We need a six-axis arc-welding robot on its own floor pedestal for shops that weld frames and machine parts. Plan on 400 a year. The wrist centre has to reach 2,070 mm from the waist axis. The tool flange carries 6 kg, torch and mount included, with the centre of mass up to 200 mm ahead of the flange face and 80 mm off its axis. Seams lie 600 to 1,500 mm above the floor and 1,200 to 1,800 mm out from the waist axis, and the nozzle must be able to point straight down there. Repeatability should be within ±0.1 mm. The waist must turn at least 160° each way. Speeds are at least 150°/s at the waist, 120 at the shoulder, 230 at the elbow and 260 on each wrist axis.

It bolts to the pads our customers already have: four M16 anchors on a 756 mm square, with 900 mm square of floor free. The hall hoists lift 500 kg, so the robot with its pedestal has to stay under that. The control cabinet (220 V drives), the welding source and the wire drum stand on the floor beside it. We buy the four-roll wire feeder (7 kg, 180 x 255 x 235 mm) and a 350 A torch for 60% duty, with a 45° neck, a 34 mm shank and a 22 mm cable.

Torch cables catch on clamps and tear, so ours must be kept out of their way. Welding current must never find its way through the arm. Expect spatter, dust and fume, and up to 60 °C inside the forearm.

## Design

## What the seams ask of the arm

With the nozzle plumb, the 45° torch puts the wrist centre about 290 mm behind and 443 mm above the wire tip. The worst seam, 1,800 mm out and 1,500 mm up, therefore needs the wrist 1,510 mm out and 1,943 mm up.

I place the shoulder 150 mm ahead of the waist axis. The lower arm is 760 mm. The forearm line lies 190 mm above the elbow, and its wrist is 1,145 mm ahead, so elbow to wrist is √(1,145² + 190²) = 1,161 mm. Reach is 150 + 760 + 1,161 = 2,071 mm.

The shoulder sits 540 mm above the robot's foot. On the bare floor, the worst seam would be √(1,360² + 1,403²) = 1,954 mm from it, but the links span only 1,921 mm. On a 740 mm pedestal the distance is 1,513 mm.

The nearest and lowest seam bends the wrist up the most. Its wrist centre lies 760 mm ahead of the shoulder and 237 mm below it, on a line that falls by 17.3°. The line from elbow to wrist meets that one at 40.6°, and the forearm line is 9.4° steeper still, so it falls by 67°. The torch needs 45°, which leaves J5 to bend up by 22°. I end its upward travel at 40°, because the torch cable hangs further out of the fork the more J5 bends up. The 18° left over let the nozzle tilt outward by 11° at this seam, as the wrist then draws back and the forearm falls by 73°.

## The torch cable sets the layout

| Choice | Taken | Alternative, and why it loses |
|---|---|---|
| Feeder | behind the elbow, in line with the forearm | on the turret: the torch cable must then bend round the elbow |
| Torch cable | through the forearm and a hollow wrist | beside the arm: it catches on clamps |
| Wrist motors | across the fork, above the cable | behind the elbow: their shafts would need the cable's 50 mm bore |
| Waist motor | beside the axis, geared to a hollow reducer | on the axis: the harness would have to go round the outside |
| Lower arm | one-sided, motors opposite | a yoke: a second bearing and arm where the motors lie |
| Pedestal column | 436 mm square, 8 mm wall | 200 mm square: 11 times less stiff |

For the column, I = (436⁴ − 420⁴)/12 = 4.18 × 10⁸ mm⁴. A shoulder peak puts an estimated 2.9 kN·m on it. Over 710 mm of height that tilts the top by 0.023 mrad, or 0.05 mm at full reach. The 200 mm column would give 0.5 mm.

## Six drives

I estimate 18 kg for the forearm and 5.5 kg for the wrist. The payload's centre lies 300 mm ahead of J5 and 80 mm off axis, a lever of 310 mm.

| Axis | Reduction | Needed | Rated / peak, N·m | Axis speed | Motor speed |
|---|---|---|---|---|---|
| J1 waist | 3.5 x 36 = 126 | acceleration only | 800 / 2,000 | 172°/s | 3,610 rpm |
| J2 shoulder | 161 | 940 N·m, estimated | 1,000 / 2,500 | 135°/s | 3,620 rpm |
| J3 elbow | 81 | 9.81 x (6 x 1.47 + 5.5 x 1.2 + 18 x 0.8) = 293, plus the elbow's own weight | 412 / 1,029 | 259°/s | 3,500 rpm |
| J4 roll | 2.6 x 30 = 78 | as J5, wrist bent square: 20 | 30 / 72 | 294°/s | 3,820 rpm |
| J5 bend | 1.2 x 80 = 96 | 6 x 9.81 x 0.31 + 2 = 20 | 22 / 43 | 294°/s | 4,700 rpm |
| J6 twist | 1.44 x 1.5 x 30 = 64.8 | 6 x 9.81 x 0.08 = 4.7 | 15 / 25 | 427°/s | 4,610 rpm |

J1 to J3 each have the same 2.5 kW motor: 8 N·m, 4,000 rpm. The wrist motors run to 5,000 rpm. At the shoulder, the motor's 12 N·m brake holds 12 x 161 = 1,930 N·m before losses, and the load takes 940/161 = 5.8 of the motor's 8 N·m, also before losses. If that estimate is borne out, the arm needs no balancer.

Cycloidal reducers with their own main bearings carry the three large joints. Strain wave units drive J4 to J6; those of J4 and J6 are hollow for the cable. The waist gears have 0.08 mm of backlash at a wheel radius of 84 mm. Behind the 36:1 reducer that is 0.08/84/36 x 2,071 = 0.055 mm at full reach, so their flanks are ground.

J6's bevel pinion lies on the bend axis. When J5 turns, the twist motor must correct for it.

## Iron to the elbow, aluminium beyond

| Pieces | Material | Process | What it asks of the shape |
|---|---|---|---|
| Base, turret, lower arm | ductile iron | sand cast, milled; turret's large seats ground | even walls; stock in bores |
| Elbow, neck, fork, wrist housing, side covers, cable hood and cover | aluminium A356 | sand cast; seats and joints machined | drawable outside, cored rooms |
| Pedestal | S235 | laser (top plate plasma), bent, welded | top faced after welding |
| Connector box and panel, feeder shelf and bracket | DC01 | laser; bent except the panel | open corners |
| Turret bracket, motor plates, nut plate, bearing retainer | S235 | laser; bracket bent, with turned bosses | flat blanks |
| Rear plate, neck covers | aluminium 5052 | laser | flat |
| Waist wheel and pinion | 16MnCr5 | turned, hobbed, hardened, ground | run-out for the hob |
| Waist tube, wrist liner, pinion sleeve and shaft, idler seat, tool flange | C45 | turned | round, few set-ups |
| Roll pulley, tube and flange, idler pulley, torch ring | aluminium 6061 | turned, milled or drilled | round |
| Torch holder | aluminium 6061 | milled | corners take the cutter's radius |
| Insulator, feeder posts | phenolic laminate | turned | plain discs and sleeves |
| Guide tube, roll liner, tube bushes | acetal | sawn or turned | room to grow |
| Cover gaskets | NBR | die cut | flat |
| Battery board | FR4 | etched, parts placed | flat |

At 400 a year, sand casting gives hollow links without metal dies. The lower arm has hubs of 216 and 146 mm, and its beam is hollow from 145 to 638 mm above the shoulder, with walls of about 6 mm. Its inner side steps round the turret's shoulder ring, so the outer face is padded there.

Motors, reducers, bearings, seals, belts, bevel gears, connectors, feeder and torch are bought.

## Sixteen lines through a turning waist

Twelve motor leads, the welding lead, gas hose, control lead and earth form a 42 mm bundle. It passes the waist through bushes of 46 mm bore. Each joint that they cross has free length between clips: a coil under the base's deck, a bow over the shoulder, a loop beside the elbow and a spiral round the roll tube.

The torch cable runs from the feeder down the J4 line. The wrist's narrowest bore is 36 mm for its 22 mm. An acetal guide tube keeps it off the four wrist leads. Under the fork the cable lies in a shallow wave, which J5 draws out.

A 13 mm laminate disc separates torch from flange, and 17 mm laminate posts separate feeder from elbow. Bushes insulate the screws that cross these joints.

## Stops

At the drives' peaks, the shoulder buffers take 2,500/0.13 = 19 kN and the elbow's takes 1,029/0.102 = 10 kN. The shoulder's act 11.5 mm from their bosses and bend an M20 stud with 0.22 kN·m; it yields at some 0.5. The waist's stop pin is meant to bend in a crash and be renewed. But at full reach and 172°/s, payload, wrist and forearm alone bring (6 x 2.38² + 5.5 x 2.11² + 18 x 1.71²) x 3.0²/2 = 500 J, and its M16 stud, even bent by 30°, takes up only some 0.5 kN·m x 0.52 = 260 J. A screw head in a groove stops J4 at ±152.7°, before its leads wind tight; at the drive's peak the M5 screw takes 72/0.064 = 1.1 kN. J5 and J6 have only their limits in the control.

## Assembly and service

1. Weld the pedestal, then face and drill its top.
2. Bolt the waist reducer under the turret, lower both into the base, and drive the carrier screws from below.
3. Bolt the base down on its two locating pins. Fit hood, waist motor and connector box.
4. Fit the shoulder drive, the lower arm and the built-up elbow.
5. Build the wrist into the fork, tension the belts and close the covers.
6. Fit neck, guide tube and fork. Pull the cables, with the side covers off again to plug in the wrist motors, and fill the grease rooms.
7. Fit the torch. Set the zeros with gauge pins through reamed holes in adjoining links.

Belts are reached under the side covers and, with the feeder off, under the rear plate. The encoder battery sits behind the connector panel.

## Check against the brief

| Target | Verdict |
|---|---|
| 2,070 mm reach | met: 2,071 mm |
| Seam zone, nozzle down | met: wrist 760 to 1,513 mm from the shoulder; the links allow 465 to 1,921 mm |
| 6 kg payload | to be tested: J5 needs 20 of 22 N·m, J2 an estimated 940 of 1,000, before the weight of port rim, cable guard and stronger elbow stop, with which J2's load must be worked out anew before release |
| ±0.1 mm repeatability | to be tested; waist gear play alone is 0.055 mm if not taken up |
| Waist 160° each way | met: 175°, of which the stronger stop may take up to 15° |
| Axis speeds | met: 172, 135, 259, 294, 294, 427°/s, where 150, 120, 230 and three times 260 are asked |
| Anchors and floor space | met: 756 mm square with 18 mm holes for M16, plate 810 of 900 mm |
| Under 500 kg | to be tested: estimated 410 kg |
| 220 V drives | met: all six motors are 220 V types |
| Bought feeder and torch | torch met: clamp bored 34 mm, at least 36 mm of bore for the 22 mm cable; the feeder's screw pattern has to be confirmed by its maker |
| Torch cable clear of clamps | not yet met: inside neck and wrist, but its wave under and between the fork's arms lies open, to be tested at both ends of J5. A guard under the fork must keep clamps off it, and will cost some clearance over the work. It has to end short of the wrist's downward swing. J5 bends up by only 40°, so that the cable hangs out less ahead of it; how far it still does, and with that the guard's length and depth, has to be worked out. Another 37 mm lie bare between torch ring and torch, and need a sleeve |
| Current kept off the arm | insulated at both ends; to be tested |
| Spatter, dust and fume | drives of J5 and J6 under gasketed covers; J4's belt lies under a rear plate that still needs a gasket; to be tested |
| 60 °C in the forearm | guide tube outgrows the aluminium round it lengthways by 1.6 of 2.7 mm, but across by 0.19 of 0.2 mm, so its seat needs more play; drives to be tested |

Weak spots, all still open:

- The edge of the lower arm's upper cable port reaches an estimated 156 MPa at the hardest waist acceleration, against 165 for smooth cast skin. Its flash must be dressed off. That margin is too thin against fatigue in a casting that holds up the elbow: the port needs a thicker rim, whose size has to be worked out and whose weight J2 must carry.
- The stops of shoulder, elbow and roll bear their drives' peaks, not a crash at full speed, and the waist's pin is too weak for one. Waist, shoulder and elbow need stops, and lugs to meet them, that hold the arm within its range at full speed and payload; their stroke has to be worked out and may cost travel, at the waist up to 15° each way. After a crash of the roll, its stop screw and the wrist's leads must be checked and, if damaged, renewed.
- The seats of wrist liner and roll liner have no lead-in, so the liners need care in fitting until both seats are chamfered.
- Small casting voids are likely in neck, cable hood and cable cover, where stress is low: in the neck an estimated 1,029 N·m/0.09 m/800 mm² = 14 MPa at the elbow's peak, before the notch of its openings. As the neck carries the fork, its casting must be fed better and X-rayed.

The model that follows still shows the robot without these changes. We can't release it until the stops and the lower arm are put right, because people could be hurt. The cable's guard must be on before the first robot leaves for a customer.

design.py (build123d, millimetres) builds the pieces and their assembly, and ends with product, the parts list, where each made piece names the folder of its shop programs. Its other words: bodies: what moves as one, the first standing still; joins: how the copies of a body hold; joints: a tree, each at 0 in the pose drawn; couples: gears, screws, belts and cables; cables: drawn only; order: each copy with the way it comes from, and how far; show: about six seconds of the product at work; stands: false if it is held, hung or bolted down; mounted: what a wall, door or bench holds; carries: the load of its use; yearly: how many are made in a year; spec: the ratings, loads, sizes and flows of such a product; drives: what moves each axis; tools: tool points with their payload. Part 1 of 5:

FILE: design.py
"""Six-axis arc-welding robot, 2070 mm reach and 6 kg payload, on its pedestal."""

import math
from functools import cache

from build123d import *


# ---------------------------------------------------------------- axes and pose
PEDESTAL_H = 740
SHOULDER_Y, SHOULDER_Z = -150, 540  # J2, from the waist axis and the mounting face
ARM_L = 760  # J2 to J3
ROLL_Z = 190  # J3 up to the J4 line
FOREARM_L = 1145  # J3 to the wrist centre, along the J4 line
LEAN, RAISE, BEND = 36.5, 11, 56  # lower arm back from upright, forearm up from level, wrist down

BASE = Pos(0, 0, PEDESTAL_H)
ARM = BASE * Pos(0, SHOULDER_Y, SHOULDER_Z) * Rot(-LEAN, 0, 0)
ELBOW = ARM * Pos(0, 0, ARM_L) * Rot(LEAN - RAISE, 0, 0)
FOREARM = ELBOW * Pos(0, 0, ROLL_Z)
WRIST = FOREARM * Pos(0, -FOREARM_L, 0) * Rot(BEND, 0, 0)

# Sketch planes, with their coordinates and their normal. h is the distance forward, along -y.
UP = Plane.XY  # (x, y), z
ACROSS = Plane.YZ  # (y, z), x
AHEAD = Plane.XZ  # (x, z), h
SIDE = Plane((0, 0, 0), x_dir=(0, -1, 0), z_dir=(-1, 0, 0))  # (h, z), -x
SHOULDER = Plane((0, SHOULDER_Y, SHOULDER_Z), x_dir=(0, 1, 0), z_dir=(1, 0, 0))  # ACROSS, on J2 in the turret
ARM_TOP = Plane((0, 0, ARM_L), x_dir=(0, 1, 0), z_dir=(1, 0, 0))  # ACROSS, on J3 in the lower arm
FORK_TIP = Plane((0, -FOREARM_L, 0), x_dir=(0, 1, 0), z_dir=(1, 0, 0))  # ACROSS, on J5 in the fork
J3_AXIS = Plane((0, 0, -ROLL_Z), x_dir=(0, 1, 0), z_dir=(1, 0, 0))  # ACROSS, on J3 in the elbow
FLIP = Rot(180, 0, 0)
CENTRE = ((0, 0),)
CUT = Mode.SUBTRACT

# ISO metric coarse threads: pitch, tap drill, clearance hole, counterbore
THREAD = {3: (0.5, 2.5, 3.4, 6.5), 4: (0.7, 3.3, 4.5, 8), 5: (0.8, 4.2, 5.5, 10), 6: (1, 5, 6.6, 11), 8: (1.25, 6.8, 9, 15),
          10: (1.5, 8.5, 11, 18), 12: (1.75, 10.2, 13.5, 20), 16: (2, 14, 17.5, 26), 20: (2.5, 17.5, 22, 33)}
# Depths of the blind threads, by what they hold
DEEP = {"standoff": 10, "stop": 23, "buffer": 29, "case": 17, "motor": 14, "bracket": 12, "elbow case": 12, "elbow motor": 13, "roll": 11, "cover": 10, "tube": 10, "neck": 13, "plate": 8,
        "side cover": 7.6, "twist": 10, "sleeve": 9, "idler": 11, "holder": 13, "clip": 10, "earth": 8, "shelf": 11, "zero": 10}
LEAD_IN = 0.5  # chamfer on seats and spigots
EDGE_BREAK = 0.4
FIT, WIDE_FIT = 0.03, 0.12  # a spigot's clearance in its H7 bore, and where it or its seat is milled
TIGHT = 0.01  # a bearing's interference on its shaft or in its bore
SLIDING = 0.01  # a g6 pin's clearance in a bearing's ring that stands still
BARB = 0.4  # behind its seat, on each acetal liner and bush
END_PLAY = 0.5  # behind the outer ring of a bearing whose shaft a reducer locates
CORED = 2  # what a cored hole leaves for boring, a side
DOWEL_PRESS, DOWEL_PLAY = 0.03, 0.02  # a dowel's hole in the piece that keeps it, and in the one that slips over it
STOP_M, STOP_D, STOP_H, STOP_BOSS = 16, 20, 20, 32  # the waist's stop pin: stud, sleeve and cast boss; it bends in a crash and is then renewed
BUFFER_M, BUFFER_STUD, BUFFER_D, BUFFER_H, BUFFER_BOSS, BUFFER_BOSS_L = 20, 25, 32, 18, 40, 42  # the buffers of shoulder and elbow bear their drives' peaks
# Each axis has a reamed hole in both its links, and a gauge pin enters the two at the axis' zero
ZERO_D, WRIST_ZERO_D = 6, 4
# P-clips round the whole harness, its part in the arm, and the leads of the elbow motor, the forearm and the feeder
TRUNK_D, ARM_TRUNK_D, BRANCH_D, SPIRAL_D, FEEDER_LEADS_D = 42, 36, 17, 21, 28
CLIP_BAND, CLIP_BOSS = 2, 18


# ---------------------------------------------------------------- features that all pieces use
def circle_of(pcd, count, start=0):
    """Points on a bolt circle."""
    angles = [math.radians(start + 360 * k / count) for k in range(count)]
    return [(pcd / 2 * math.cos(a), pcd / 2 * math.sin(a)) for a in angles]


def grid_of(us, vs):
    return [(u, v) for u in us for v in vs]


def about(centre, points):
    return [(centre[0] + p[0], centre[1] + p[1], *p[2:]) for p in points]


def milled(d):
    """The seat of a bought h7 spigot that is too wide for the boring head, and that centres no gear."""
    return d + WIDE_FIT - FIT


def polar(r, angle):
    return circle_of(2 * r, 1, angle)[0]


def clip_rise(d):
    """From the face under a P-clip up to its centre."""
    return d / 2 + CLIP_BAND


def clip_reach(d):
    """From the screw of a P-clip along that face to its centre."""
    return clip_rise(d) + 10


def outline(points):
    """A sketch through corners (u, v), or (u, v, radius) where they are rounded."""
    with BuildSketch() as shape:
        Polygon(*[p[:2] for p in points], align=None)
        for u, v, radius in (p for p in points if len(p) > 2 and p[2]):
            fillet(shape.vertices().sort_by_distance((u, v, 0))[0], radius)
    return shape.sketch


def box(u0, u1, v0, v1, radius=0):
    return [(u0, v0, radius), (u1, v0, radius), (u1, v1, radius), (u0, v1, radius)]


def oblong(width, length):
    """A sketch with round ends along v; a circle, if it is as wide as long."""
    with BuildSketch() as shape:
        SlotOverall(length, width, rotation=90) if length > width else Circle(width / 2)
    return shape.sketch


def both_sides(half):
    """An outline from its right half, which runs from bottom to top."""
    return half + [(-p[0], *p[1:]) for p in half[::-1] if p[0]]


def slab(plane, shape, start, end, mode=Mode.ADD, edge=0, draft=0):
    """Extrudes corners or a sketch between two heights; edge rounds both rims, and draft narrows it on the way."""
    sketch = outline(shape) if isinstance(shape, list) else shape
    with BuildPart() as body:
        extrude(plane.offset(start) * sketch, amount=abs(end - start), dir=plane.z_dir * math.copysign(1, end - start), taper=draft)
        if edge:
            fillet(body.faces().filter_by(Axis(plane.origin, plane.z_dir)).edges(), edge)
    add(body.part, mode=mode)


def rod(plane, d, start, end, at=CENTRE, mode=Mode.ADD):
    with BuildSketch() as discs:
        with Locations(*at):
            Circle(d / 2)
    slab(plane, discs.sketch, start, end, mode)


def bore(plane, d, start, end, at=CENTRE):
    rod(plane, d, start, end, at, CUT)


def chamfered(profile):
    """A turned profile (radius, height), with each (radius, height, chamfer) broken."""
    out = []
    for k, p in enumerate(profile):
        if len(p) == 2:
            out.append(p)
            continue
        for q in (profile[k - 1], profile[(k + 1) % len(profile)]):
            share = p[2] / math.dist(p[:2], q[:2])
            out.append((p[0] + (q[0] - p[0]) * share, p[1] + (q[1] - p[1]) * share))
    return out


def spun(plane, corners, mode=Mode.ADD, at=(0, 0)):
    """Revolves corners (radius, height) or (radius, height, fillet) about the plane's normal."""
    origin = plane.from_local_coords((*at, 0))
    revolve(Plane(origin, x_dir=plane.x_dir, z_dir=-plane.y_dir) * outline(corners), Axis(origin, plane.z_dir), mode=mode)


def turned(profile, plane=UP):
    spun(plane, chamfered(profile))


def seat(plane, d, face, floor, at=(0, 0)):
    """A machined bore from a face to its floor, with a lead-in."""
    way = math.copysign(LEAD_IN, floor - face)
    spun(plane, [(0, face), (d / 2 + LEAD_IN, face), (d / 2, face + way), (d / 2, floor), (0, floor)], CUT, at)


def tapped(plane, m, face, depth, at):
    """Blind threads; depth is signed along the normal, and the tap drill goes two pitches further."""
    pitch, drill = THREAD[m][:2]
    bore(plane, m, face, face + depth, at)
    bore(plane, drill, face + depth, face + depth + math.copysign(2 * pitch, depth), at)


def cleared(plane, m, start, end, at, head=None):
    """Clearance holes, counterbored from start to the height head."""
    bore(plane, THREAD[m][2], start, end, at)
    if head is not None:
        bore(plane, THREAD[m][3], start, head, at)


def dowelled(plane, d, face, floor, at, keeps=False):
    """Reamed holes for dowels, which this piece keeps or slips over."""
    bore(plane, d - DOWEL_PRESS if keeps else d + DOWEL_PLAY, face, floor, at)


def lofted(plane, rows, mode=Mode.ADD, ruled=False):
    """Lofts rows (height, corners)."""
    loft([(plane.offset(height) * outline(corners)).face() for height, corners in rows], ruled=ruled, mode=mode)


def strip(points, thickness, radius):
    """The section of sheet that is bent along points, which lie on its middle."""
    ways = [(Vector(b) - Vector(a)).normalized() for a, b in zip(points, points[1:])]
    left, right = [], []
    for p, before, after in zip(points, ways[:1] + ways, ways + ways[-1:]):
        shift, turn = Vector(0, 0, thickness / 2).cross(before + after) / (1 + before.dot(after)), before.cross(after).Z
        for corners, side in ((left, 1), (right, -1)):
            corner = Vector(p) + shift * side
            corners.append((corner.X, corner.Y, 0 if abs(turn) < 1e-6 else radius + thickness * (turn * side < 0)))
    return right + left[::-1]


# ---------------------------------------------------------------- pedestal
FLOOR, FLOOR_T, ANCHOR_PITCH, ANCHOR_D = 810, 12, 756, 18
FLOOR_OUTLINE, ANCHORS = box(-FLOOR / 2, FLOOR / 2, -FLOOR / 2, FLOOR / 2, 25), grid_of(*2 * [(-ANCHOR_PITCH / 2, ANCHOR_PITCH / 2)])
COLUMN, COLUMN_T, COLUMN_BEND = 436, 8, 12
COLUMN_RETURN = 60  # the two seams lie on the rear and the far side
FOOT, TOP_T, TOP_STOCK = 440, 18, 20  # the top plate is faced after welding
TOP_OUTLINE = box(-FOOT / 2, FOOT / 2, -FOOT / 2, FOOT / 2, 22)
TOP_MIDDLE, TOP_HOLES = box(-120, 120, -120, 120), grid_of((-80, 80), (-80, 80))  # its middle, under the hollow base, stays as rolled and is held for the facing
VENT_D = 200  # opening in the floor plate
COLUMN_H = PEDESTAL_H - FLOOR_T - TOP_T
COLUMN_MID = (COLUMN - COLUMN_T) / 2
GUSSET, GUSSET_T = [(0, 0), (197, 0), (197, 20), (30, 258), (0, 258)], 12
GUSSET_AT = (COLUMN / 2 - COLUMN_BEND - COLUMN_T) * math.sqrt(2) + COLUMN_BEND + COLUMN_T
FOOT_BOLTS = grid_of((-190, 190), (-190, 190))
FOOT_DOWELS, FOOT_DOWEL_D, FOOT_DOWEL_DEPTH = [(-190, -156), (190, 156)], 12, 12  # a round pin, and a diamond pin that takes up the error of their pitch


def make_floor_plate():
    with BuildPart() as plate:
        slab(UP, FLOOR_OUTLINE, 0, FLOOR_T)
        chamfer(plate.faces().sort_by(Axis.Z)[-1].edges(), EDGE_BREAK)
        for at in ANCHORS:
            seat(UP, ANCHOR_D, FLOOR_T, 0, at)
        bore(UP, VENT_D, 0, FLOOR_T)
    return plate.part


def make_column_front():
    m = COLUMN_MID
    with BuildPart() as wall:
        slab(UP, strip([(-m, COLUMN_RETURN - m), (-m, -m), (m, -m), (m, m), (m - COLUMN_RETURN, m)], COLUMN_T, COLUMN_BEND), 0, COLUMN_H)
    return wall.part


def make_column_back():
    m = COLUMN_MID
    with BuildPart() as wall:
        slab(UP, strip([(m - COLUMN_RETURN, m), (-m, m), (-m, COLUMN_RETURN - m)], COLUMN_T, COLUMN_BEND), 0, COLUMN_H)
    return wall.part


def make_gusset():
    with BuildPart() as plate:
        slab(AHEAD, GUSSET, -GUSSET_T / 2, GUSSET_T / 2)
    return plate.part


def make_top_plate():
    with BuildPart() as plate:
        slab(UP, TOP_OUTLINE, -TOP_T, 0)
        chamfer(plate.faces().filter_by(Plane.XY).edges(), EDGE_BREAK)
        slab(UP, TOP_MIDDLE, 0, TOP_STOCK - TOP_T)
        bore(UP, 8, -TOP_T, TOP_STOCK - TOP_T, TOP_HOLES)
        bore(UP, 16, -TOP_T, 0, FOOT_BOLTS)  # M16
        dowelled(UP, FOOT_DOWEL_D, 0, -FOOT_DOWEL_DEPTH, FOOT_DOWELS, keeps=True)
    return plate.part


# ---------------------------------------------------------------- bought drives, which size their seats
# Cycloidal reducers, measured from the output face: case flange (d, from, to), case body (d, from, to),
# carrier (d, length), case screws (circle, count, thread), carrier screws (circle, count, thread)
WAIST_UNIT = dict(flange=(250, 32, 57), body=(200, 8, 70), carrier=(170, 74), case_bolts=(233, 12, 10), bolts=(140, 9, 12))
SHOULDER_UNIT = dict(flange=(189, 21, 46), body=(160, 10, 76), carrier=(136, 80), case_bolts=(175, 16, 8), bolts=(108, 12, 10))
ELBOW_UNIT = dict(flange=(159, 18, 38), body=(135, 10, 60), carrier=(118, 66), case_bolts=(147, 16, 6), bolts=(88, 9, 10))
WAIST_OUT, SHOULDER_OUT, ELBOW_OUT = 128, -181, -108  # where the three output faces lie: z, x, x
# Servo frames: square, pilot, bolt circle, flange thickness, shaft, shaft length, key
LARGE = dict(frame=130, pilot=110, pcd=145, flange=14, shaft=22, reach=55, key=6)
SMALL = dict(frame=60, pilot=50, pcd=70, flange=7, shaft=14, reach=28, key=5)
MOTOR_PAD = box(-68, 68, -68, 68, 9)
LARGE_BOLTS, SMALL_BOLTS = circle_of(LARGE["pcd"], 4, 45), circle_of(SMALL["pcd"], 4, 45)


def case_bolts(unit):
    pcd, count, _ = unit["case_bolts"]
    return circle_of(pcd, count, 180 / count)


def carrier_bolts(unit):
    return circle_of(*unit["bolts"][:2], 90)


# ---------------------------------------------------------------- base
FOOT_T, FOOT_HEAD, RELIEF, RELIEF_H = 38, 20, 128, 7
DRUM_R, DRUM_H, BASE_WALL = 212, 202, 8
DECK_UNDER, DECK_TOP = 108, 132  # the boss under the waist reducer
TUBE_D, TUBE_BORE = 60, 52
NECK_HALF, NECK_FRONT, NECK_BACK, NECK_TOP = 165, 168, 292, 165
BOX_SCREWS = grid_of((-152, 152), (22, 152))
WAIST_STOP, WAIST_STOP_Z = [(0, 266)], 208
BASE_CLIP, BASE_CLIP_Z, BASE_EARTH = [(clip_reach(TRUNK_D), 180)], 74, [(0, 136)]
DECK_LOW, DECK_HIGH = 110, 125  # the deck round that boss, with its ribs
DECK_RIB, DECK_RIB_T, DECK_RIBS = [(97, 120), (97, 130), (128, 143), (208, 192), (208, 120)], 8, 8
WAIST_ZERO = [(0, 228)]
DECK_DRAIN, WALL_DRAIN, DRAIN_BOSS_X = [(-44, 0)], [(0, 72)], -190  # old grease leaves under the waist reducer, by a hose to a plug in the drum


@cache
def base_shell():
    with BuildPart() as shell:
        slab(UP, box(-FOOT / 2, FOOT / 2, -FOOT / 2, FOOT / 2, 24), 0, FOOT_T)
        fillet(shell.faces().sort_by(Axis.Z)[-1].edges(), 3)
        for plane in (AHEAD, ACROSS):  # the foot stands on its four corners
            slab(plane, both_sides([(RELIEF + 6, -6), (RELIEF - RELIEF_H, RELIEF_H)]), -FOOT, FOOT, CUT)
        spun(UP, [(0, 20), (DRUM_R + 5, 20), (DRUM_R + 5, FOOT_T), (DRUM_R, FOOT_T + 5), (DRUM_R - 1, DRUM_H), (0, DRUM_H)])
        slab(AHEAD, box(-NECK_HALF, NECK_HALF, RELIEF_H + 1, NECK_TOP, 8), -NECK_BACK, -NECK_FRONT)
        slab(AHEAD, box(-140, 140, 20, NECK_TOP - 4, 8), -NECK_FRONT - 5, -120)
        spun(UP, [(0, 158), (22, 158), (STOP_BOSS / 2, WAIST_STOP_Z), (0, WAIST_STOP_Z)], at=WAIST_STOP[0])
        slab(UP, box(-10, 10, DRUM_R - 6, WAIST_STOP[0][1] - 8), NECK_TOP - 7, DRUM_H - 1)  # web, with the waist's zero hole
    return shell.part


@cache
def base_rooms():
    """The cable room under the deck with the neck, and the reducer's room over it."""
    inner = DRUM_R - BASE_WALL
    with BuildPart() as under:
        slab(AHEAD, box(10 - NECK_HALF, NECK_HALF - 10, 18, NECK_TOP - 10, 28), -NECK_BACK - 30, -NECK_FRONT - 10)
        bore(UP, 2 * DRUM_R, 0, DRUM_H)
        slab(AHEAD, box(-100, 100, 26, 100, 20), -NECK_BACK + 40, -140)
        spun(UP, [(0, -30), (inner, -30), (inner, DECK_LOW, 8), (100, DECK_LOW), (92, DECK_UNDER), (0, DECK_UNDER)])
        spun(UP, [(0, BASE_CLIP_Z), (CLIP_BOSS / 2, BASE_CLIP_Z), (CLIP_BOSS / 2 + 2, DECK_TOP), (0, DECK_TOP)], CUT, BASE_CLIP[0])
        slab(AHEAD, about(BASE_EARTH[0], box(-7, 7, -7, 30, 6)), -NECK_BACK, 16 - NECK_BACK, CUT)  # earthing lug
        slab(ACROSS, about(WALL_DRAIN[0], box(-10, 10, -10, 60, 9)), -DRUM_R, DRAIN_BOSS_X, CUT)  # the drain's boss
    with BuildPart() as over:
        spun(UP, [(0, DECK_UNDER), (TUBE_D / 2 - CORED, DECK_UNDER), (TUBE_D / 2 - CORED, DECK_TOP), (94, DECK_TOP), (104, DECK_HIGH), (inner, DECK_HIGH, 8), (inner, DRUM_H + 30), (0, DRUM_H + 30)])
        for k in range(DECK_RIBS):
            slab(Plane(Rot(0, 0, 360 * k / DECK_RIBS) * Location(AHEAD)), DECK_RIB, -DECK_RIB_T / 2, DECK_RIB_T / 2, CUT)
    return under.part, over.part


def make_base():
    with BuildPart() as base:
        add(base_shell())
        add(base_rooms(), mode=CUT)
        seat(UP, milled(WAIST_UNIT["carrier"][0]), DECK_TOP, WAIST_OUT)
        seat(UP, TUBE_D, DECK_UNDER, WAIST_OUT)
        cleared(UP, 12, DECK_UNDER, WAIST_OUT, carrier_bolts(WAIST_UNIT))
        cleared(UP, 16, FOOT_T, 0, FOOT_BOLTS, FOOT_HEAD)
        for at in FOOT_DOWELS:
            seat(UP, FOOT_DOWEL_D + DOWEL_PLAY, 0, FOOT_T, at)
        bore(UP, ZERO_D, DRUM_H - 1, DRUM_H - 1 - DEEP["zero"], WAIST_ZERO)
        bore(UP, 8, DECK_UNDER, WAIST_OUT, DECK_DRAIN)  # M8
        bore(ACROSS, 8, -DRUM_R, DRAIN_BOSS_X, WALL_DRAIN)  # M8
        tapped(AHEAD, 5, -NECK_BACK, DEEP["standoff"], BOX_SCREWS)
        tapped(AHEAD, 4, -NECK_BACK, DEEP["earth"], BASE_EARTH)
        tapped(UP, STOP_M, WAIST_STOP_Z, -DEEP["stop"], WAIST_STOP)
        tapped(UP, 6, BASE_CLIP_Z, DEEP["clip"], BASE_CLIP)
    return base.part


# ---------------------------------------------------------------- turret
SKIRT_Z, STEP_Z, TURRET_TOP, TURRET_R = 204, 225, 280, 210
WAIST_SEAT = WAIST_OUT + WAIST_UNIT["flange"][2]
WAIST_BORE_END, PILOT_DEPTH = WAIST_SEAT + 16, 7  # the seats of reducers and motors are H7
GEAR_MODULE, PINION_TEETH, WHEEL_TEETH = 2, 24, 84
WAIST_MOTOR_ANGLE, WAIST_MOTOR_Z, GEAR_ROOF = 113, 283, 258
WAIST_MOTOR_R = GEAR_MODULE * (PINION_TEETH + WHEEL_TEETH) / 2
WAIST_MOTOR = Plane(Rot(0, 0, WAIST_MOTOR_ANGLE) * Pos(WAIST_MOTOR_R, 0, 0))
WHEEL_BEARING = (70, 90, 10)  # 6814, over the waist wheel; the reducer holds the other bearing of its input
WHEEL_BEARING_FLOOR = GEAR_ROOF + WHEEL_BEARING[2] + END_PLAY
SEAL_D, SEAL_W, SEAL_Z = 80, 8, GEAR_ROOF + WHEEL_BEARING[2] + 1
WAIST_PLUGS = circle_of(150, 2)
SHOULDER_R, SHOULDER_FAR, SHOULDER_NEAR = 131, -113, 14
RING_R, RING_FACE = 110, -174
SHOULDER_SEAT = SHOULDER_OUT + SHOULDER_UNIT["flange"][2]
SHOULDER_BORE_END, SHOULDER_WALL, SHOULDER_MOTOR_X, RECESS_R = -102, -48, -25, 121
SHOULDER_PLUGS = [(0, 74), (0, -74)]
# Column, at each height: far side, front, front corner on the motor side, its widest point's y
COLUMN_ROWS = [(STEP_Z - 2, -108, -180, 44, -168), (243, -109, -212, 44, -186), (315, -104, -245, 38, -222), (462, -105, -269, 36, -242), (514, -106, -277, 8, -247)]
COLUMN_NEAR, COLUMN_REAR = 66, -44
WINDOW = box(-79, 1, 332, 457, 8)
WINDOW_FACE = Plane((-39, -258, 394.5), x_dir=(1, 0, 0), z_dir=(0, -147, -24))  # the column's front, at the window's middle
WINDOW_FLARE = [(-5, box(-38, 38, -61, 61, 7)), (2, box(-45, 45, -68, 68, 14))]
EYE = [(-150, 630), (-140, 657), (-15, 708, 34), (-9, 622), (-40, 580)]
EYE_HOLE = [(-100, 653, 4), (-31, 683, 13), (-31, 617, 6)]
SHOULDER_STOPS, SHOULDER_STOP_X = [polar(130, 270.6), polar(130, -25.2)], SHOULDER_FAR - 5
SHOULDER_ZERO = [(0, -102)]
TIE_POST, TIE_POST_TOP, TURRET_WALL = (160, 76), 330, 8
TURRET_CLIP, TURRET_CLIP_H = [(clip_reach(TRUNK_D), 310)], clip_rise(TRUNK_D)
STOP_LUG_Z = 214  # its underside
LUG_HOLE, LUG_HOLE_D, LUG_HOLE_H = [(0, 241)], 6, (272, 260)
RIM_LUG = [(195, SKIRT_Z + 3), (246, SKIRT_Z + 3), (246, 232, 4), (236, 245, 4), (195, 245)]
BRACKET_BOLTS = [(160, -55), (160, -5)]
HOOD_BOLTS = [(-124, -58), (-124, 62)]
TURRET_BOSS = 16  # under those four screws, slim enough for the disc to feed
# Ribs under the disc carry the column's foot to the ring of the waist reducer
TURRET_RIB, TURRET_RIB_T, TURRET_RIB_ANGLES = box(97, DRUM_R, SKIRT_Z + 2, TURRET_TOP), 10, (234, 264, 294)


def column_section(far, front, corner, widest, wall=0):
    near, rear = COLUMN_NEAR - wall, COLUMN_REAR - wall
    return [(far + wall, front + wall, 6), (corner - wall / 2, front + wall, 5), (near - 1, widest + wall / 2, 5), (near + 2, -141, 20), (near - 4, rear, 6), (far + wall, rear, 6)]


@cache
def turret_shell():
    with BuildPart() as shell:
        spun(UP, [(0, STEP_Z - 5), (TURRET_R, STEP_Z - 5), (TURRET_R - 1, TURRET_TOP, 3), (0, TURRET_TOP)])
        slab(UP, [(-175, -260), (150, -260), (150, -180), (60, -139), (-100, -139), (-175, -160)], SKIRT_Z, TURRET_TOP + 1, CUT)
        spun(UP, [(0, WAIST_SEAT), (128, WAIST_SEAT), (128, SKIRT_Z), (DRUM_R, SKIRT_Z), (DRUM_R, STEP_Z, 2), (0, STEP_Z)])
        for plane in (AHEAD, ACROSS):  # the rear lug takes the waist's zero hole
            slab(plane, RIM_LUG, -14, 14, edge=1.5)
        slab(WAIST_MOTOR, MOTOR_PAD, TURRET_TOP - 5, WAIST_MOTOR_Z)
        lofted(UP, [(z, column_section(*row)) for z, *row in COLUMN_ROWS], ruled=True)
        slab(ACROSS, box(SHOULDER_Y, 0, 472, SHOULDER_Z), SHOULDER_NEAR - 3, 80, CUT)  # no feather edge at the motor's recess
        spun(SHOULDER, [(0, RING_FACE), (RING_R, RING_FACE, 2), (RING_R, SHOULDER_FAR - 6, 4), (SHOULDER_R, SHOULDER_FAR, 5),
                        (SHOULDER_R, SHOULDER_NEAR, 3), (0, SHOULDER_NEAR)])
        with BuildSketch() as eye:  # lifting eye
            add(outline(EYE))
            add(outline(EYE_HOLE), mode=CUT)
        slab(ACROSS, eye.sketch, -50, -30, edge=3)
        slab(ACROSS, [(-272, STOP_LUG_Z), (-190, STOP_LUG_Z), (-190, 250), (-225, 250), (-256, 274, 8), (-272, 268, 4)], -12, 12, edge=3)  # stop lug
        slab(AHEAD, [(-100, 241), (-152, 241, 2), (-118, 295), (-100, 295)], 130, 208)  # buttress
        slab(UP, box(60, 168, 114, 134, 4), TURRET_TOP - 4, 350)  # cable fence
        slab(UP, about(TIE_POST, box(-12, 12, -14, 14, 4)), TURRET_TOP - 4, TIE_POST_TOP)  # post for a cable tie
        rod(SHOULDER, BUFFER_BOSS, SHOULDER_STOP_X, SHOULDER_STOP_X + BUFFER_BOSS_L, SHOULDER_STOPS)
        rod(AHEAD, CLIP_BOSS, TURRET_CLIP_H, 3 - COLUMN_REAR, TURRET_CLIP)
    return shell.part


@cache
def turret_rooms():
    """Under the disc, round the waist gears, in the column, and through the shoulder."""
    with BuildPart() as under:
        spun(UP, [(129, 150), (202, 150), (202, TURRET_TOP - TURRET_WALL, 6), (102, TURRET_TOP - TURRET_WALL, 6), (102, 222), (129, 212)])
        slab(UP, [(-175, -260), (150, -260), (150, -170), (60, -129), (-100, -129), (-175, -150)], STEP_Z - 9, TURRET_TOP, CUT)
        bore(WAIST_MOTOR, 84, 206, TURRET_TOP)
        slab(WAIST_MOTOR, MOTOR_PAD, GEAR_ROOF, TURRET_TOP, CUT)
        bore(UP, TURRET_BOSS, GEAR_ROOF, TURRET_TOP, BRACKET_BOLTS + HOOD_BOLTS)
        for angle in TURRET_RIB_ANGLES:
            slab(Plane(Rot(0, 0, angle) * Location(AHEAD)), TURRET_RIB, -TURRET_RIB_T / 2, TURRET_RIB_T / 2, CUT)
    with BuildPart() as gears:
        spun(UP, [(0, 150), (92, 150), (92, GEAR_ROOF, 5), (33, GEAR_ROOF), (33, 310), (0, 310)])
        spun(WAIST_MOTOR, [(0, 214), (33, 214, 4), (33, 310), (0, 310)])
    with BuildPart() as column:
        rows = [(TURRET_TOP + 4, -106, -231, 41, -206), *COLUMN_ROWS[2:4]]
        lofted(UP, [(z, column_section(*row, wall=7)) for z, *row in rows], ruled=True)
        lofted(UP, [(232, box(-98, 36, -184, -137, 6)), (TURRET_TOP + 10, box(-96, 34, -220, -137, 6))])
        slab(AHEAD, WINDOW, 225, 310)
        lofted(WINDOW_FACE, WINDOW_FLARE, ruled=True)
        spun(SHOULDER, [(60, -102), (RECESS_R + 1, -102, 5), (RECESS_R + 1, -34), (60, -34)])
        spun(SHOULDER, [(0, -130), (96, -130), (96, -94), (88, -88), (88, -39, 5), (SHOULDER_R - 1, -39), (SHOULDER_R - 1, 100), (0, 100)], CUT)
        bore(SHOULDER, BUFFER_BOSS, SHOULDER_STOP_X, SHOULDER_STOP_X + BUFFER_BOSS_L, SHOULDER_STOPS)
    with BuildPart() as through:
        spun(SHOULDER, [(0, -280), (93, -280), (93, SHOULDER_SEAT), (77, SHOULDER_SEAT), (77, SHOULDER_WALL, 4), (52, SHOULDER_WALL), (52, SHOULDER_MOTOR_X),
                        (98, SHOULDER_MOTOR_X), (102, SHOULDER_MOTOR_X - 3), (RECESS_R, SHOULDER_MOTOR_X - 3, 6), (RECESS_R, 320), (0, 320)])
    return under.part, gears.part, column.part, through.part


def make_turret():
    with BuildPart() as turret:
        add(turret_shell())
        for room in turret_rooms():
            add(room, mode=CUT)
        seat(UP, WAIST_UNIT["body"][0], WAIST_SEAT, WAIST_BORE_END)
        tapped(UP, 10, WAIST_SEAT, DEEP["case"], case_bolts(WAIST_UNIT))
        seat(UP, WHEEL_BEARING[1], GEAR_ROOF, WHEEL_BEARING_FLOOR)
        seat(UP, SEAL_D, WHEEL_BEARING_FLOOR, SEAL_Z + SEAL_W)
        seat(WAIST_MOTOR, LARGE["pilot"], WAIST_MOTOR_Z, WAIST_MOTOR_Z - PILOT_DEPTH)
        tapped(WAIST_MOTOR, 8, WAIST_MOTOR_Z, -DEEP["motor"], LARGE_BOLTS)
        bore(UP, 8, GEAR_ROOF - 3, TURRET_TOP, WAIST_PLUGS)  # M8 grease ports
        tapped(UP, 6, TURRET_TOP, -DEEP["bracket"], BRACKET_BOLTS + HOOD_BOLTS)
        bore(SHOULDER, SHOULDER_UNIT["flange"][0] + 3, RING_FACE, SHOULDER_SEAT)
        seat(SHOULDER, SHOULDER_UNIT["body"][0], SHOULDER_SEAT, SHOULDER_BORE_END)
        tapped(SHOULDER, 8, SHOULDER_SEAT, DEEP["case"], case_bolts(SHOULDER_UNIT))
        seat(SHOULDER, LARGE["pilot"], SHOULDER_MOTOR_X, SHOULDER_WALL)
        tapped(SHOULDER, 8, SHOULDER_MOTOR_X, -DEEP["motor"], LARGE_BOLTS)
        bore(SHOULDER, 8, SHOULDER_MOTOR_X, SHOULDER_WALL - 2, SHOULDER_PLUGS)  # M8 grease ports
        tapped(SHOULDER, BUFFER_M, SHOULDER_STOP_X, DEEP["buffer"], SHOULDER_STOPS)
        tapped(AHEAD, 6, TURRET_CLIP_H, DEEP["clip"], TURRET_CLIP)
        bore(AHEAD, LUG_HOLE_D, *LUG_HOLE_H, LUG_HOLE)
        bore(UP, ZERO_D, RIM_LUG[0][1], RIM_LUG[-1][1], WAIST_ZERO)
        bore(SHOULDER, ZERO_D, RING_FACE, RING_FACE + DEEP["zero"], SHOULDER_ZERO)
    return turret.part


# ---------------------------------------------------------------- lower arm
HUB_R, HUB_OUT, HUB_IN, HUB_HEAD = 108, -210, -177, -200
TOP_R, TOP_OUT, TOP_IN, TOP_HEAD = 72, -142, -104, -128
ARM_WALL = 6
# Along the arm: front and rear edge, outer and inner face of the beam; the same of the spine, with its face
BEAM_ROWS = [(50, -95, 95, -208, -160), (150, -82, 90, -194, -138), (240, -70, 88, -185, -131), (330, -62, 86, -178, -127),
             (420, -59, 84, -171, -125), (510, -60, 82, -165, -122), (600, -66, 79, -160, -118), (700, -74, 75, -156, -113)]
SPINE_ROWS = [(90, -52, 46, -124), (185, -27, 48, -118), (280, -13, 48, -111), (370, -13, 45, -100), (460, -14, 41, -93), (555, -12, 38, -92), (650, -14, 33, -92)]
# Where the beam steps over the turret's ring, its inside corner is blended and its outer face padded
ROOT_Z, ROOT_BLEND, ROOT_PAD_ROWS = 74, 6, [(50, -92, 92, HUB_OUT + 1), (105, -84, 89, HUB_OUT + 1), (162, -77, 86, -191)]
TOP_WEB, TOP_WEB_Z = box(TOP_OUT + 1, TOP_IN - 10, -TOP_R, TOP_R, 5), 695  # the beam runs into the top hub at its full width
# The harness comes over the hub, runs inside between two ports in the outer face, and leaves over the top hub
TRUNK_Y, PORT_L, PORT_W = 14, 110, 42
ARM_PORTS = [Plane((x, TRUNK_Y, z), x_dir=(0, 1, 0), z_dir=(-1, 0, slope)) for x, z, slope in ((-186.3, 225, 0.09), (-161.2, 575, 0.053))]
ARM_CLIPS = [(HUB_OUT, (TRUNK_Y - clip_reach(ARM_TRUNK_D), 88)), (-160, (0, 680))]  # face and screw
ARM_EARTH = [(62, 62)]
# Two lugs meet the elbow's one buffer, 1.5 degrees past each end of its range
LUG_HALF, LUG_TIP, ELBOW_ZERO = 12, -74, [(0, -96)]
REAR_LUG = Plane(Location(ARM_TOP) * Rot(0, 0, -19.8))


@cache
def arm_shell():
    with BuildPart() as shell:
        lofted(UP, [(z, box(out, inner, front, rear, 5)) for z, front, rear, out, inner in BEAM_ROWS])
        lofted(UP, [(z, box(face - 46, face, front, rear, 6)) for z, front, rear, face in SPINE_ROWS])
        lofted(UP, [(z, box(out, HUB_IN, front, rear, 5)) for z, front, rear, out in ROOT_PAD_ROWS], ruled=True)
        slab(UP, TOP_WEB, TOP_WEB_Z, ARM_L)
        spun(ACROSS, [(0, HUB_IN - 1), (RING_R + 4, HUB_IN - 1, ROOT_BLEND), (RING_R + 4, 0), (0, 0)], CUT)  # room for the turret's ring and drum
        slab(AHEAD, [(HUB_IN - 1, 0), (0, 0), (0, ROOT_Z), (HUB_IN - 1, ROOT_Z, ROOT_BLEND)], -RING_R, RING_R, CUT)  # no feather edges beside the ring
        bore(ACROSS, 2 * SHOULDER_R + 8, SHOULDER_FAR - 10, 0)
        bore(ARM_TOP, 2 * ELBOW_RING_R + 8, TOP_IN - 1, 0)
        spun(ACROSS, [(0, HUB_OUT), (HUB_R, HUB_OUT, 5), (HUB_R, HUB_IN), (0, HUB_IN)])
        spun(ARM_TOP, [(0, TOP_OUT), (TOP_R + 1, TOP_OUT, 5), (TOP_R + 1, TOP_IN), (0, TOP_IN)])
        spun(ACROSS, [(0, HUB_HEAD), (70, HUB_HEAD), (74, HUB_OUT - 10), (0, HUB_OUT - 10)], CUT)
        spun(ARM_TOP, [(0, TOP_HEAD), (54, TOP_HEAD), (58, TOP_OUT - 20), (0, TOP_OUT - 20)], CUT)
        slab(ARM_TOP, box(-LUG_HALF, LUG_HALF, -104, -ELBOW_RING_R - 3, 4), TOP_IN - 14, LUG_TIP)
        slab(REAR_LUG, [(60, -24), (104, -LUG_HALF - 2, 4), (104, LUG_HALF + 2, 4), (60, 24)], TOP_IN - 22, TOP_IN - 1)
        slab(REAR_LUG, box(ELBOW_RING_R + 3, 103, -LUG_HALF, LUG_HALF, 3), TOP_IN - 14, LUG_TIP)
        rod(ACROSS, CLIP_BOSS, ARM_CLIPS[1][0], TOP_OUT, [ARM_CLIPS[1][1]])
    return shell.part


@cache
def arm_rooms():
    w = ARM_WALL
    with BuildPart() as room:
        lofted(UP, [(z, box(out + w, inner - w, front + w, rear - w, 4)) for z, front, rear, out, inner in BEAM_ROWS])
        lofted(UP, [(z, box(face - 50, face - w, front + w, rear - w, 4)) for z, front, rear, face in SPINE_ROWS])
        slab(UP, box(-300, 0, -200, 200), SHOULDER_R + 14, ARM_L - 122, Mode.INTERSECT)
        for port in ARM_PORTS:
            slab(port, oblong(PORT_W, PORT_L), -2 * w, 110)
    return (room.part,)


def make_lower_arm():
    with BuildPart() as arm:
        add(arm_shell())
        add(arm_rooms(), mode=CUT)
        seat(ACROSS, milled(SHOULDER_UNIT["carrier"][0]), HUB_IN, SHOULDER_OUT)
        cleared(ACROSS, 10, HUB_HEAD, SHOULDER_OUT, carrier_bolts(SHOULDER_UNIT))
        seat(ARM_TOP, milled(ELBOW_UNIT["carrier"][0]), TOP_IN, ELBOW_OUT)
        cleared(ARM_TOP, 10, TOP_HEAD, ELBOW_OUT, carrier_bolts(ELBOW_UNIT))
        for face, at in ARM_CLIPS:
            tapped(ACROSS, 6, face, DEEP["clip"], [at])
        tapped(ACROSS, 4, HUB_OUT, DEEP["earth"], ARM_EARTH)
        bore(ACROSS, 8, HUB_HEAD, SHOULDER_OUT)  # M8: grease that comes in on the motor's side leaves here
        bore(ARM_TOP, 8, TOP_HEAD, ELBOW_OUT)
        bore(ACROSS, ZERO_D, HUB_IN, HUB_OUT, SHOULDER_ZERO)
        bore(ARM_TOP, ZERO_D, LUG_TIP, LUG_TIP - DEEP["zero"], ELBOW_ZERO)
    return arm.part


# ---------------------------------------------------------------- toothed belts, HTD 5M and 9 wide
BELT_PITCH, BELT_W, BELT_LAND, BELT_BACK = 5, 9, 0.57, 1.1
MOTOR_TEETH, WRIST_TEETH, ROLL_TEETH = 20, 24, 52
ROLL_BELT, BEND_BELT, TWIST_BELT = (MOTOR_TEETH, ROLL_TEETH, 83), (MOTOR_TEETH, WRIST_TEETH, 150), (MOTOR_TEETH, WRIST_TEETH, 72)


def pitch_r(teeth):
    return teeth * BELT_PITCH / (2 * math.pi)


def centres(belt):
    """The distance between the pulleys of a belt (driver's teeth, follower's teeth, its own teeth)."""
    r1, r2 = pitch_r(belt[0]), pitch_r(belt[1])
    straight = belt[2] * BELT_PITCH - math.pi * (r1 + r2)
    return (straight + math.sqrt(straight ** 2 - 8 * (r2 - r1) ** 2)) / 4


# ---------------------------------------------------------------- elbow, about the J4 line
BARREL_R, BARREL_FRONT, BARREL_WALL = 77, 295, 8
EAR_BACK, EAR_FLOOR, EAR_FRONT, EAR_TIP, EAR_HALF = 78, 100, 108, 159, 47
BELT_ROOM_R, BELT_ROOM_TIP, BELT_ROOM_HALF = 68.5, 150, 38
BELT_ROOM_BLEND = 80  # keeps the wall even where the ear leaves the barrel
ROLL_MOTOR = (centres(ROLL_BELT), 0)
ROLL_UNIT_D, ROLL_UNIT_FLANGE, ROLL_SEAT_END, ROLL_UNIT_END, ROLL_OUT = 112, 134, 132, 150, 155
ROLL_MOTOR_BOLTS, ROLL_TRAVEL = about(ROLL_MOTOR, SMALL_BOLTS), 3  # the motor slides on its pad, to tension the belt
ROLL_UNIT_BOLTS = circle_of(124, 12, 15)
ROLL_BEARING, ROLL_BEARING_H = (80, 100, 10), 271  # 6816
FRONT_RECESS_D, FRONT_RECESS_H = 141, 281
# J4's stop keeps the wrist's leads from winding up: a screw's head on the roll flange runs in a groove, whose ends lie just past the range
ROLL_STOP_R, ROLL_STOP_ANGLE, ROLL_STOP_SWING, ROLL_STOP_W, ROLL_STOP_FLOOR = 64, 90, 152, 10, FRONT_RECESS_H - 4
ROLL_STOP = [polar(ROLL_STOP_R, ROLL_STOP_ANGLE)]
REAR_PLATE_BOLTS = circle_of(145.6, 8, 22.5)[1:7] + [(120, 42.5), (120, -42.5), (154.5, 0)]
ELBOW_RING_R, ELBOW_RING_FACE, ELBOW_RING_END = 84, -101, -36  # a little wider than the top hub, to shroud the reducer
ELBOW_MOTOR_X, ELBOW_PILOT_END, LEG_FAR = 20, 2, -60
ELBOW_SEAT, ELBOW_BORE_END = ELBOW_OUT + ELBOW_UNIT["flange"][2], -40  # the seats of reducer and motor are H7 and gauged in one clamping
PAD_FRONT, PAD_BACK, PAD_BOTTOM, PAD_TOP = -74, 73, -84, 85  # the motor's pad, from J3
SHELF_BOLTS, SHELF_POSTS = grid_of((-44, 4), (-55, 55)), grid_of((-44, 11), (-25, 150))
ELBOW_PLUGS = [(-15, -ROLL_Z - 22), (-15, 22 - ROLL_Z)]
ELBOW_STOP, ELBOW_STOP_X = [polar(102, 167.6)], LUG_TIP + 2
ZERO_LUG_X = (LEG_FAR - 6, LEG_FAR + 12)
ROLL_ZERO, ROLL_ZERO_X = [(-289, 0)], -62  # through the barrel into the roll flange
ELBOW_CLIP, ELBOW_CLIP_X = [(-106, 92)], LEG_FAR - 4
# Leg, by height over J3: front, rear, far side, near side, radius of the front corner on the motor's side
LEG_ROWS = [(-80, -22, 20, -58, 4, 16), (-55, -54, 20, -60, 16, 30), (-15, -91, 0, -60, 22, 38), (30, -136, -30, -60, 24, 40),
            (75, -180, -70, -60, 25, 42), (110, -208, -98, -60, 32, 44), (150, -236, -112, -56, 52, 46)]
TOP_PADS, TOP_PAD_Z = [(176, 240), (116, 160)], 90
CABLE_BOX, CABLE_BOX_X = box(135, 280, -93, 52, 30), -120
CABLE_COVER_BOLTS = grid_of((147, 268), (-81, 40))
CABLE_ENTRY, ENTRY_H, LEAD_PORT_D = (-96, -32), (130, 150), 25
BOX_FLOOR, BOX_CLIP = 80, [(168, -56)]  # this clip holds the elbow's end of the spiral round J4
FEEDER_CLIP, FEEDER_CLIP_Z = [(-72, -178)], 57
ROLL_LEAD_EXIT, EXIT_X, EXIT_D = (-180, 0), (80, 56), 18  # behind the roll motor


@cache
def ear_outline():
    with BuildSketch() as ear:
        Circle(BARREL_R)
        add(outline([(0, -72), (34, -68), (85, -EAR_HALF, 70), (EAR_TIP, -EAR_HALF, 28), (EAR_TIP, EAR_HALF, 28), (85, EAR_HALF, 70), (34, 68), (0, 72)]))
    return ear.sketch


@cache
def elbow_shell():
    with BuildPart() as shell:
        spun(AHEAD, [(0, EAR_FLOOR), (BARREL_R - 0.5, EAR_FLOOR), (BARREL_R - 0.5, BARREL_FRONT), (0, BARREL_FRONT)])
        slab(AHEAD, ear_outline(), EAR_BACK, EAR_FRONT - 1.5)
        slab(AHEAD, about(ROLL_MOTOR, box(-30, 30, -30, 30, 4)), EAR_FLOOR, EAR_FRONT)  # the roll motor's pad
        lofted(UP.offset(-ROLL_Z), [(z, [(far, front, 8), (near, front, r), (near, rear, 14), (far, rear, 8)]) for z, front, rear, far, near, r in LEG_ROWS])
        slab(J3_AXIS, [(-30, PAD_BOTTOM, 10), (PAD_BACK, PAD_BOTTOM, 30), (PAD_BACK, PAD_TOP, 6), (-110, PAD_TOP), (-80, 0)], LEG_FAR + 1, 8)
        slab(J3_AXIS, box(PAD_FRONT, PAD_BACK + 1, PAD_BOTTOM - 1, PAD_TOP + 1, 12), 4, ELBOW_MOTOR_X)
        rod(J3_AXIS, CLIP_BOSS, 0, ELBOW_MOTOR_X, LARGE_BOLTS[2:3])  # boss behind the one screw of the motor that lies beside the leg
        slab(J3_AXIS, MOTOR_PAD, ELBOW_MOTOR_X, 60, CUT)
        slab(J3_AXIS, box(-138, -50, 55, 83, 13), ELBOW_MOTOR_X, 60, CUT)  # scallop beside the motor
        slab(UP, box(LEG_FAR - 1, ELBOW_MOTOR_X - 2, -100, PAD_BACK + 2, 6), PAD_TOP - 18 - ROLL_Z, PAD_TOP + 2 - ROLL_Z)
        spun(J3_AXIS, [(0, ELBOW_RING_FACE), (ELBOW_RING_R, ELBOW_RING_FACE, 1), (ELBOW_RING_R, ELBOW_RING_END, 4), (0, ELBOW_RING_END)])
        slab(J3_AXIS, box(-12, 12, -111, -70, 4), *ZERO_LUG_X, edge=2)  # takes the elbow's zero hole
        for back, front in TOP_PADS:
            slab(UP, box(-38, 38, -front, -back, 7), 55, TOP_PAD_Z)
        slab(SIDE, CABLE_BOX, 20, -CABLE_BOX_X)
        slab(UP, box(-116, -70, -258, -222, 6), -104, -85)  # pad for a cable clamp
        slab(AHEAD, [(-112, -86), (-56, -126), (-40, -86)], 170, 185)  # web
        rod(J3_AXIS, BUFFER_BOSS, ELBOW_STOP_X, ELBOW_STOP_X + BUFFER_BOSS_L, ELBOW_STOP)
        rod(J3_AXIS, CLIP_BOSS, ELBOW_CLIP_X, ELBOW_CLIP_X + CLIP_BOSS, ELBOW_CLIP)
        rod(UP, CLIP_BOSS, FEEDER_CLIP_Z - 10, FEEDER_CLIP_Z, FEEDER_CLIP)
    return shell.part

@cache
def elbow_rooms():
    """Through the barrel with the cable box and the leg, and through the J3 hub."""
    with BuildPart() as barrel:
        lofted(UP.offset(-ROLL_Z), [(z, box(far + 9, near - 11, front + 16, rear - 11, 16)) for z, front, rear, far, near, r in LEG_ROWS[3:]])
        bore(AHEAD, 2 * BARREL_R - 8, EAR_FLOOR, 141)
        bore(J3_AXIS, 2 * ELBOW_RING_R + 2, LEG_FAR, ELBOW_MOTOR_X)  # the wall of the grease room
        bore(J3_AXIS, BUFFER_BOSS, ELBOW_STOP_X, ELBOW_STOP_X + BUFFER_BOSS_L, ELBOW_STOP)
        bore(J3_AXIS, CLIP_BOSS, ELBOW_CLIP_X, ELBOW_CLIP_X + CLIP_BOSS, ELBOW_CLIP)
        with BuildSketch() as belt_room:
            Circle(BELT_ROOM_R)
            add(outline(box(30, BELT_ROOM_TIP, -BELT_ROOM_HALF, BELT_ROOM_HALF, 16)))
            fillet([v for v in belt_room.vertices() if 0 < v.X < BELT_ROOM_R], BELT_ROOM_BLEND)
        slab(AHEAD, belt_room.sketch, 40, EAR_FLOOR)
        spun(AHEAD, [(0, 90), (BELT_ROOM_R, 90), (BELT_ROOM_R, EAR_FRONT), (ROLL_UNIT_D / 2 - CORED, EAR_FRONT), (ROLL_UNIT_D / 2 - CORED, ROLL_SEAT_END),
                     (BARREL_R - BARREL_WALL, 140), (BARREL_R - BARREL_WALL, 262, 5), (46.5, 262), (46.5, FRONT_RECESS_H + CORED), (FRONT_RECESS_D / 2 - CORED, FRONT_RECESS_H + CORED), (FRONT_RECESS_D / 2 - CORED, 330), (0, 330)])
        slab(SIDE, box(CABLE_BOX[0][0] + BARREL_WALL, 272, -85, 44, 44), BOX_FLOOR, 150)
        slab(SIDE, box(150, 255, -48, 40, 24), 30, 90)
    with BuildPart() as hub:
        spun(J3_AXIS, [(0, -220), (78, -220), (78, ELBOW_SEAT), (65, ELBOW_SEAT), (65, ELBOW_BORE_END), (56, ELBOW_BORE_END + 9), (56, ELBOW_PILOT_END), (53, ELBOW_PILOT_END + 3), (53, 200), (0, 200)])
    return barrel.part, hub.part


def make_elbow():
    with BuildPart() as elbow:
        add(elbow_shell())
        for room in elbow_rooms():
            add(room, mode=CUT)
        bore(J3_AXIS, ELBOW_UNIT["flange"][0] + 2, ELBOW_RING_FACE, ELBOW_SEAT)
        seat(J3_AXIS, ELBOW_UNIT["body"][0], ELBOW_SEAT, ELBOW_BORE_END)
        tapped(J3_AXIS, 6, ELBOW_SEAT, DEEP["elbow case"], case_bolts(ELBOW_UNIT))
        tapped(J3_AXIS, BUFFER_M, ELBOW_STOP_X, DEEP["buffer"], ELBOW_STOP)
        bore(J3_AXIS, ZERO_D, *ZERO_LUG_X, ELBOW_ZERO)
        bore(ACROSS, WRIST_ZERO_D, -BARREL_R, ROLL_ZERO_X, ROLL_ZERO)
        tapped(SIDE, 6, BOX_FLOOR, -DEEP["clip"], BOX_CLIP)
        tapped(UP, 6, FEEDER_CLIP_Z, -DEEP["clip"], FEEDER_CLIP)
        tapped(J3_AXIS, 6, ELBOW_CLIP_X, DEEP["clip"], ELBOW_CLIP)
        seat(J3_AXIS, LARGE["pilot"], ELBOW_MOTOR_X, ELBOW_PILOT_END)
        tapped(J3_AXIS, 8, ELBOW_MOTOR_X, -DEEP["elbow motor"], LARGE_BOLTS)
        bore(AHEAD, 8, -PAD_BACK, -40, ELBOW_PLUGS)  # M8 grease ports
        tapped(UP, 6, PAD_TOP + 2 - ROLL_Z, -DEEP["bracket"], SHELF_BOLTS)
        tapped(UP, 4, PAD_TOP + 2 - ROLL_Z, -DEEP["shelf"], SHELF_POSTS[::2])
        seat(AHEAD, milled(ROLL_UNIT_D), EAR_FRONT, ROLL_SEAT_END + 3)
        tapped(AHEAD, 4, EAR_FRONT, DEEP["roll"], ROLL_UNIT_BOLTS)
        tapped(AHEAD, 4, EAR_BACK, DEEP["cover"], REAR_PLATE_BOLTS)
        bore(AHEAD, SMALL["pilot"] + ROLL_TRAVEL, EAR_FLOOR, EAR_FRONT, [ROLL_MOTOR])
        bore(AHEAD, 5 + ROLL_TRAVEL, EAR_FLOOR, EAR_FRONT, ROLL_MOTOR_BOLTS)
        bore(AHEAD, FRONT_RECESS_D, BARREL_FRONT, FRONT_RECESS_H)
        seat(AHEAD, ROLL_BEARING[1] - TIGHT, FRONT_RECESS_H, ROLL_BEARING_H - END_PLAY)
        with BuildSketch() as groove:
            with BuildLine() as swing:
                CenterArc((0, 0), ROLL_STOP_R, ROLL_STOP_ANGLE - ROLL_STOP_SWING, 2 * ROLL_STOP_SWING)
            SlotArc(swing.edge(), ROLL_STOP_W)
        slab(AHEAD, groove.sketch, FRONT_RECESS_H, ROLL_STOP_FLOOR, CUT)
        tapped(SIDE, 4, -CABLE_BOX_X, -DEEP["cover"], CABLE_COVER_BOLTS)
        bore(AHEAD, LEAD_PORT_D, *ENTRY_H, [CABLE_ENTRY])
        bore(ACROSS, EXIT_D, *EXIT_X, [ROLL_LEAD_EXIT])
    return elbow.part


# ---------------------------------------------------------------- forearm: neck
NECK_START, NECK_END, NECK_FLANGE_T, NECK_SPIGOT = 297, 736, 14, (90, 3)
NECK_SIDE, NECK_HIGH, NECK_BORE = 44, 52, 76
NECK_SECTION = both_sides([(27, -NECK_HIGH, 12), (NECK_SIDE, -41, 4), (NECK_SIDE, 41, 4), (27, NECK_HIGH, 12)])
NECK_BOLTS = circle_of(128, 8, 22.5)
NECK_COVER = box(326, 648, -38, 38, 20)
NECK_COVER_BOLTS = grid_of((361, 611), (-30, 30))
NECK_HEADS = (NECK_START + 8, NECK_END - 8)
NECK_DOWEL, DOWEL_D, DOWEL_IN, DOWEL_ROOM = [(0, -64)], 5, 6, 7  # a dowel clocks each flange of the forearm


@cache
def neck_shell():
    rear, front = NECK_START + NECK_FLANGE_T, NECK_END - NECK_FLANGE_T
    r, length = (NECK_SPIGOT[0] - WIDE_FIT) / 2, NECK_SPIGOT[1]
    with BuildPart() as shell:
        slab(AHEAD, NECK_SECTION, rear - 4, front + 4)
        slab(SIDE, [(rear - 4, 40), (front + 4, 40), (front + 4, 70), (front - 40, 79, 80), (rear - 4, 79)], -16, 16, edge=5)  # back rib
        slab(SIDE, [(rear - 4, -79), (345, -76, 80), (470, -51), (470, -40), (rear - 4, -40)], -17, 17, edge=4)  # keel
        spun(AHEAD, [(0, NECK_START - length), (r, NECK_START - length), (r, NECK_START), (BARREL_R - 1, NECK_START), (BARREL_R - 1, rear - 4), (BARREL_R - 5, rear), (0, rear)])
        spun(AHEAD, [(0, front), (72, front, 3), (72, NECK_END), (r, NECK_END), (r, NECK_END + length), (0, NECK_END + length)])
        for face, head in zip((rear, front), NECK_HEADS):
            bore(AHEAD, 11, face, head, NECK_BOLTS)
    return shell.part


@cache
def neck_rooms():
    with BuildPart() as room:
        slab(AHEAD, both_sides([(24, -46, 8), (36, -37, 6), (36, 37, 6), (24, 46, 6), (10, 46, 3), (10, 73, 6)]), NECK_START + NECK_FLANGE_T + 1, NECK_END - 60)
        rod(AHEAD, NECK_BORE, NECK_START - 40, NECK_END + 40)
        slab(SIDE, box(376, 596, -24, 24, 20), -110, 110)
    return (room.part,)


def make_neck():
    with BuildPart() as neck:
        add(neck_shell())
        add(neck_rooms(), mode=CUT)
        cleared(AHEAD, 5, NECK_START, NECK_HEADS[0], NECK_BOLTS)
        cleared(AHEAD, 5, NECK_HEADS[1], NECK_END, NECK_BOLTS)
        dowelled(AHEAD, DOWEL_D, NECK_START, NECK_START + DOWEL_ROOM, NECK_DOWEL)
        dowelled(AHEAD, DOWEL_D, NECK_END, NECK_END - DOWEL_ROOM, NECK_DOWEL)
        for side in (-1, 1):
            bore(SIDE, 4, side * 34, side * NECK_SIDE, NECK_COVER_BOLTS)  # M4
    return neck.part


# ---------------------------------------------------------------- forearm: fork and side covers
FORK_IN, FORK_FACE, FORK_OUT, COVER_WALL = 72, 83, 111, 4
GASKET_T, COVER_RIM = 1, FORK_FACE + 0.8  # the screws squeeze the gasket by a fifth
FORK_OUTLINE = [(1206, -78, 60), (1206, 58, 60), (760, 124, 68), (760, -2, 24), (797, -27, 26), (868, 14, 110)]
COVER_BOLTS = [(1200, -12), (1125, 63), (1014, 80), (910, 95), (824, 105), (766, 28), (793, -14), (903, 9), (1009, -18), (1108, -45)]
COVER_HEAD, COVER_EDGE, NOTCH_W = 92.5, 2, 10
WRIST_MOTOR_Z, MOTOR_SEAT, MOTOR_PLATE_T = 54, 76, 5
BEND_MOTOR = (FOREARM_L - math.sqrt(centres(BEND_BELT) ** 2 - WRIST_MOTOR_Z ** 2), WRIST_MOTOR_Z)
TWIST_MOTOR = (FOREARM_L - math.sqrt((2 * centres(TWIST_BELT)) ** 2 - WRIST_MOTOR_Z ** 2), WRIST_MOTOR_Z)
IDLER = ((FOREARM_L + TWIST_MOTOR[0]) / 2, WRIST_MOTOR_Z / 2)
MOTOR_PLATE = [(-48, -33, 8), (32, -33, 6), (50, -20, 6), (50, 20, 6), (32, 33, 6), (-48, 33, 8)]
PLATE_BOLTS = [(-39, -24), (-39, 24), (41, -8)]
IDLER_BOLTS = [circle_of(52, 1, angle)[0] for angle in (-12, 90, 192)]
PLATE_POCKET, IDLER_POCKET = box(-51, 53, -34, 34, 8), 66
BELT_WAY_W, BELT_WAY_FLOOR = 46, FORK_FACE - 3  # the inner twist belt runs in it, from the motor's pocket to the idler's
IDLER_THROUGH = FORK_IN - 8  # the wall is thin under the idler's front screw, whose thread goes through
BEND_UNIT_D, BEND_UNIT_BOLTS = 63, circle_of(71, 8, 22.5)
# The bend reducer locates the wrist, so the 6812 on the other side slides in its seat, between a lip and a retainer
SUPPORT_BEARING, RETAINER_BOLTS = (60, 78, 10), circle_of(87, 3)
SUPPORT_FLOOR, SUPPORT_LIP, SUPPORT_BOSS = FORK_FACE - SUPPORT_BEARING[2] - 0.3, 76, 70
BEND_ZERO = [(-48, 10)]
# A guide tube keeps the torch cable from the wrist's leads, and ends in a wall that shuts the motors' room against the arc
ROLL_BORE, GUIDE_D, GUIDE_FROM, GUIDE_TO, GUIDE_PLAY, GUIDE_WALL = 50, 55, FRONT_RECESS_H + 3, 759, 0.2, (748, 763)
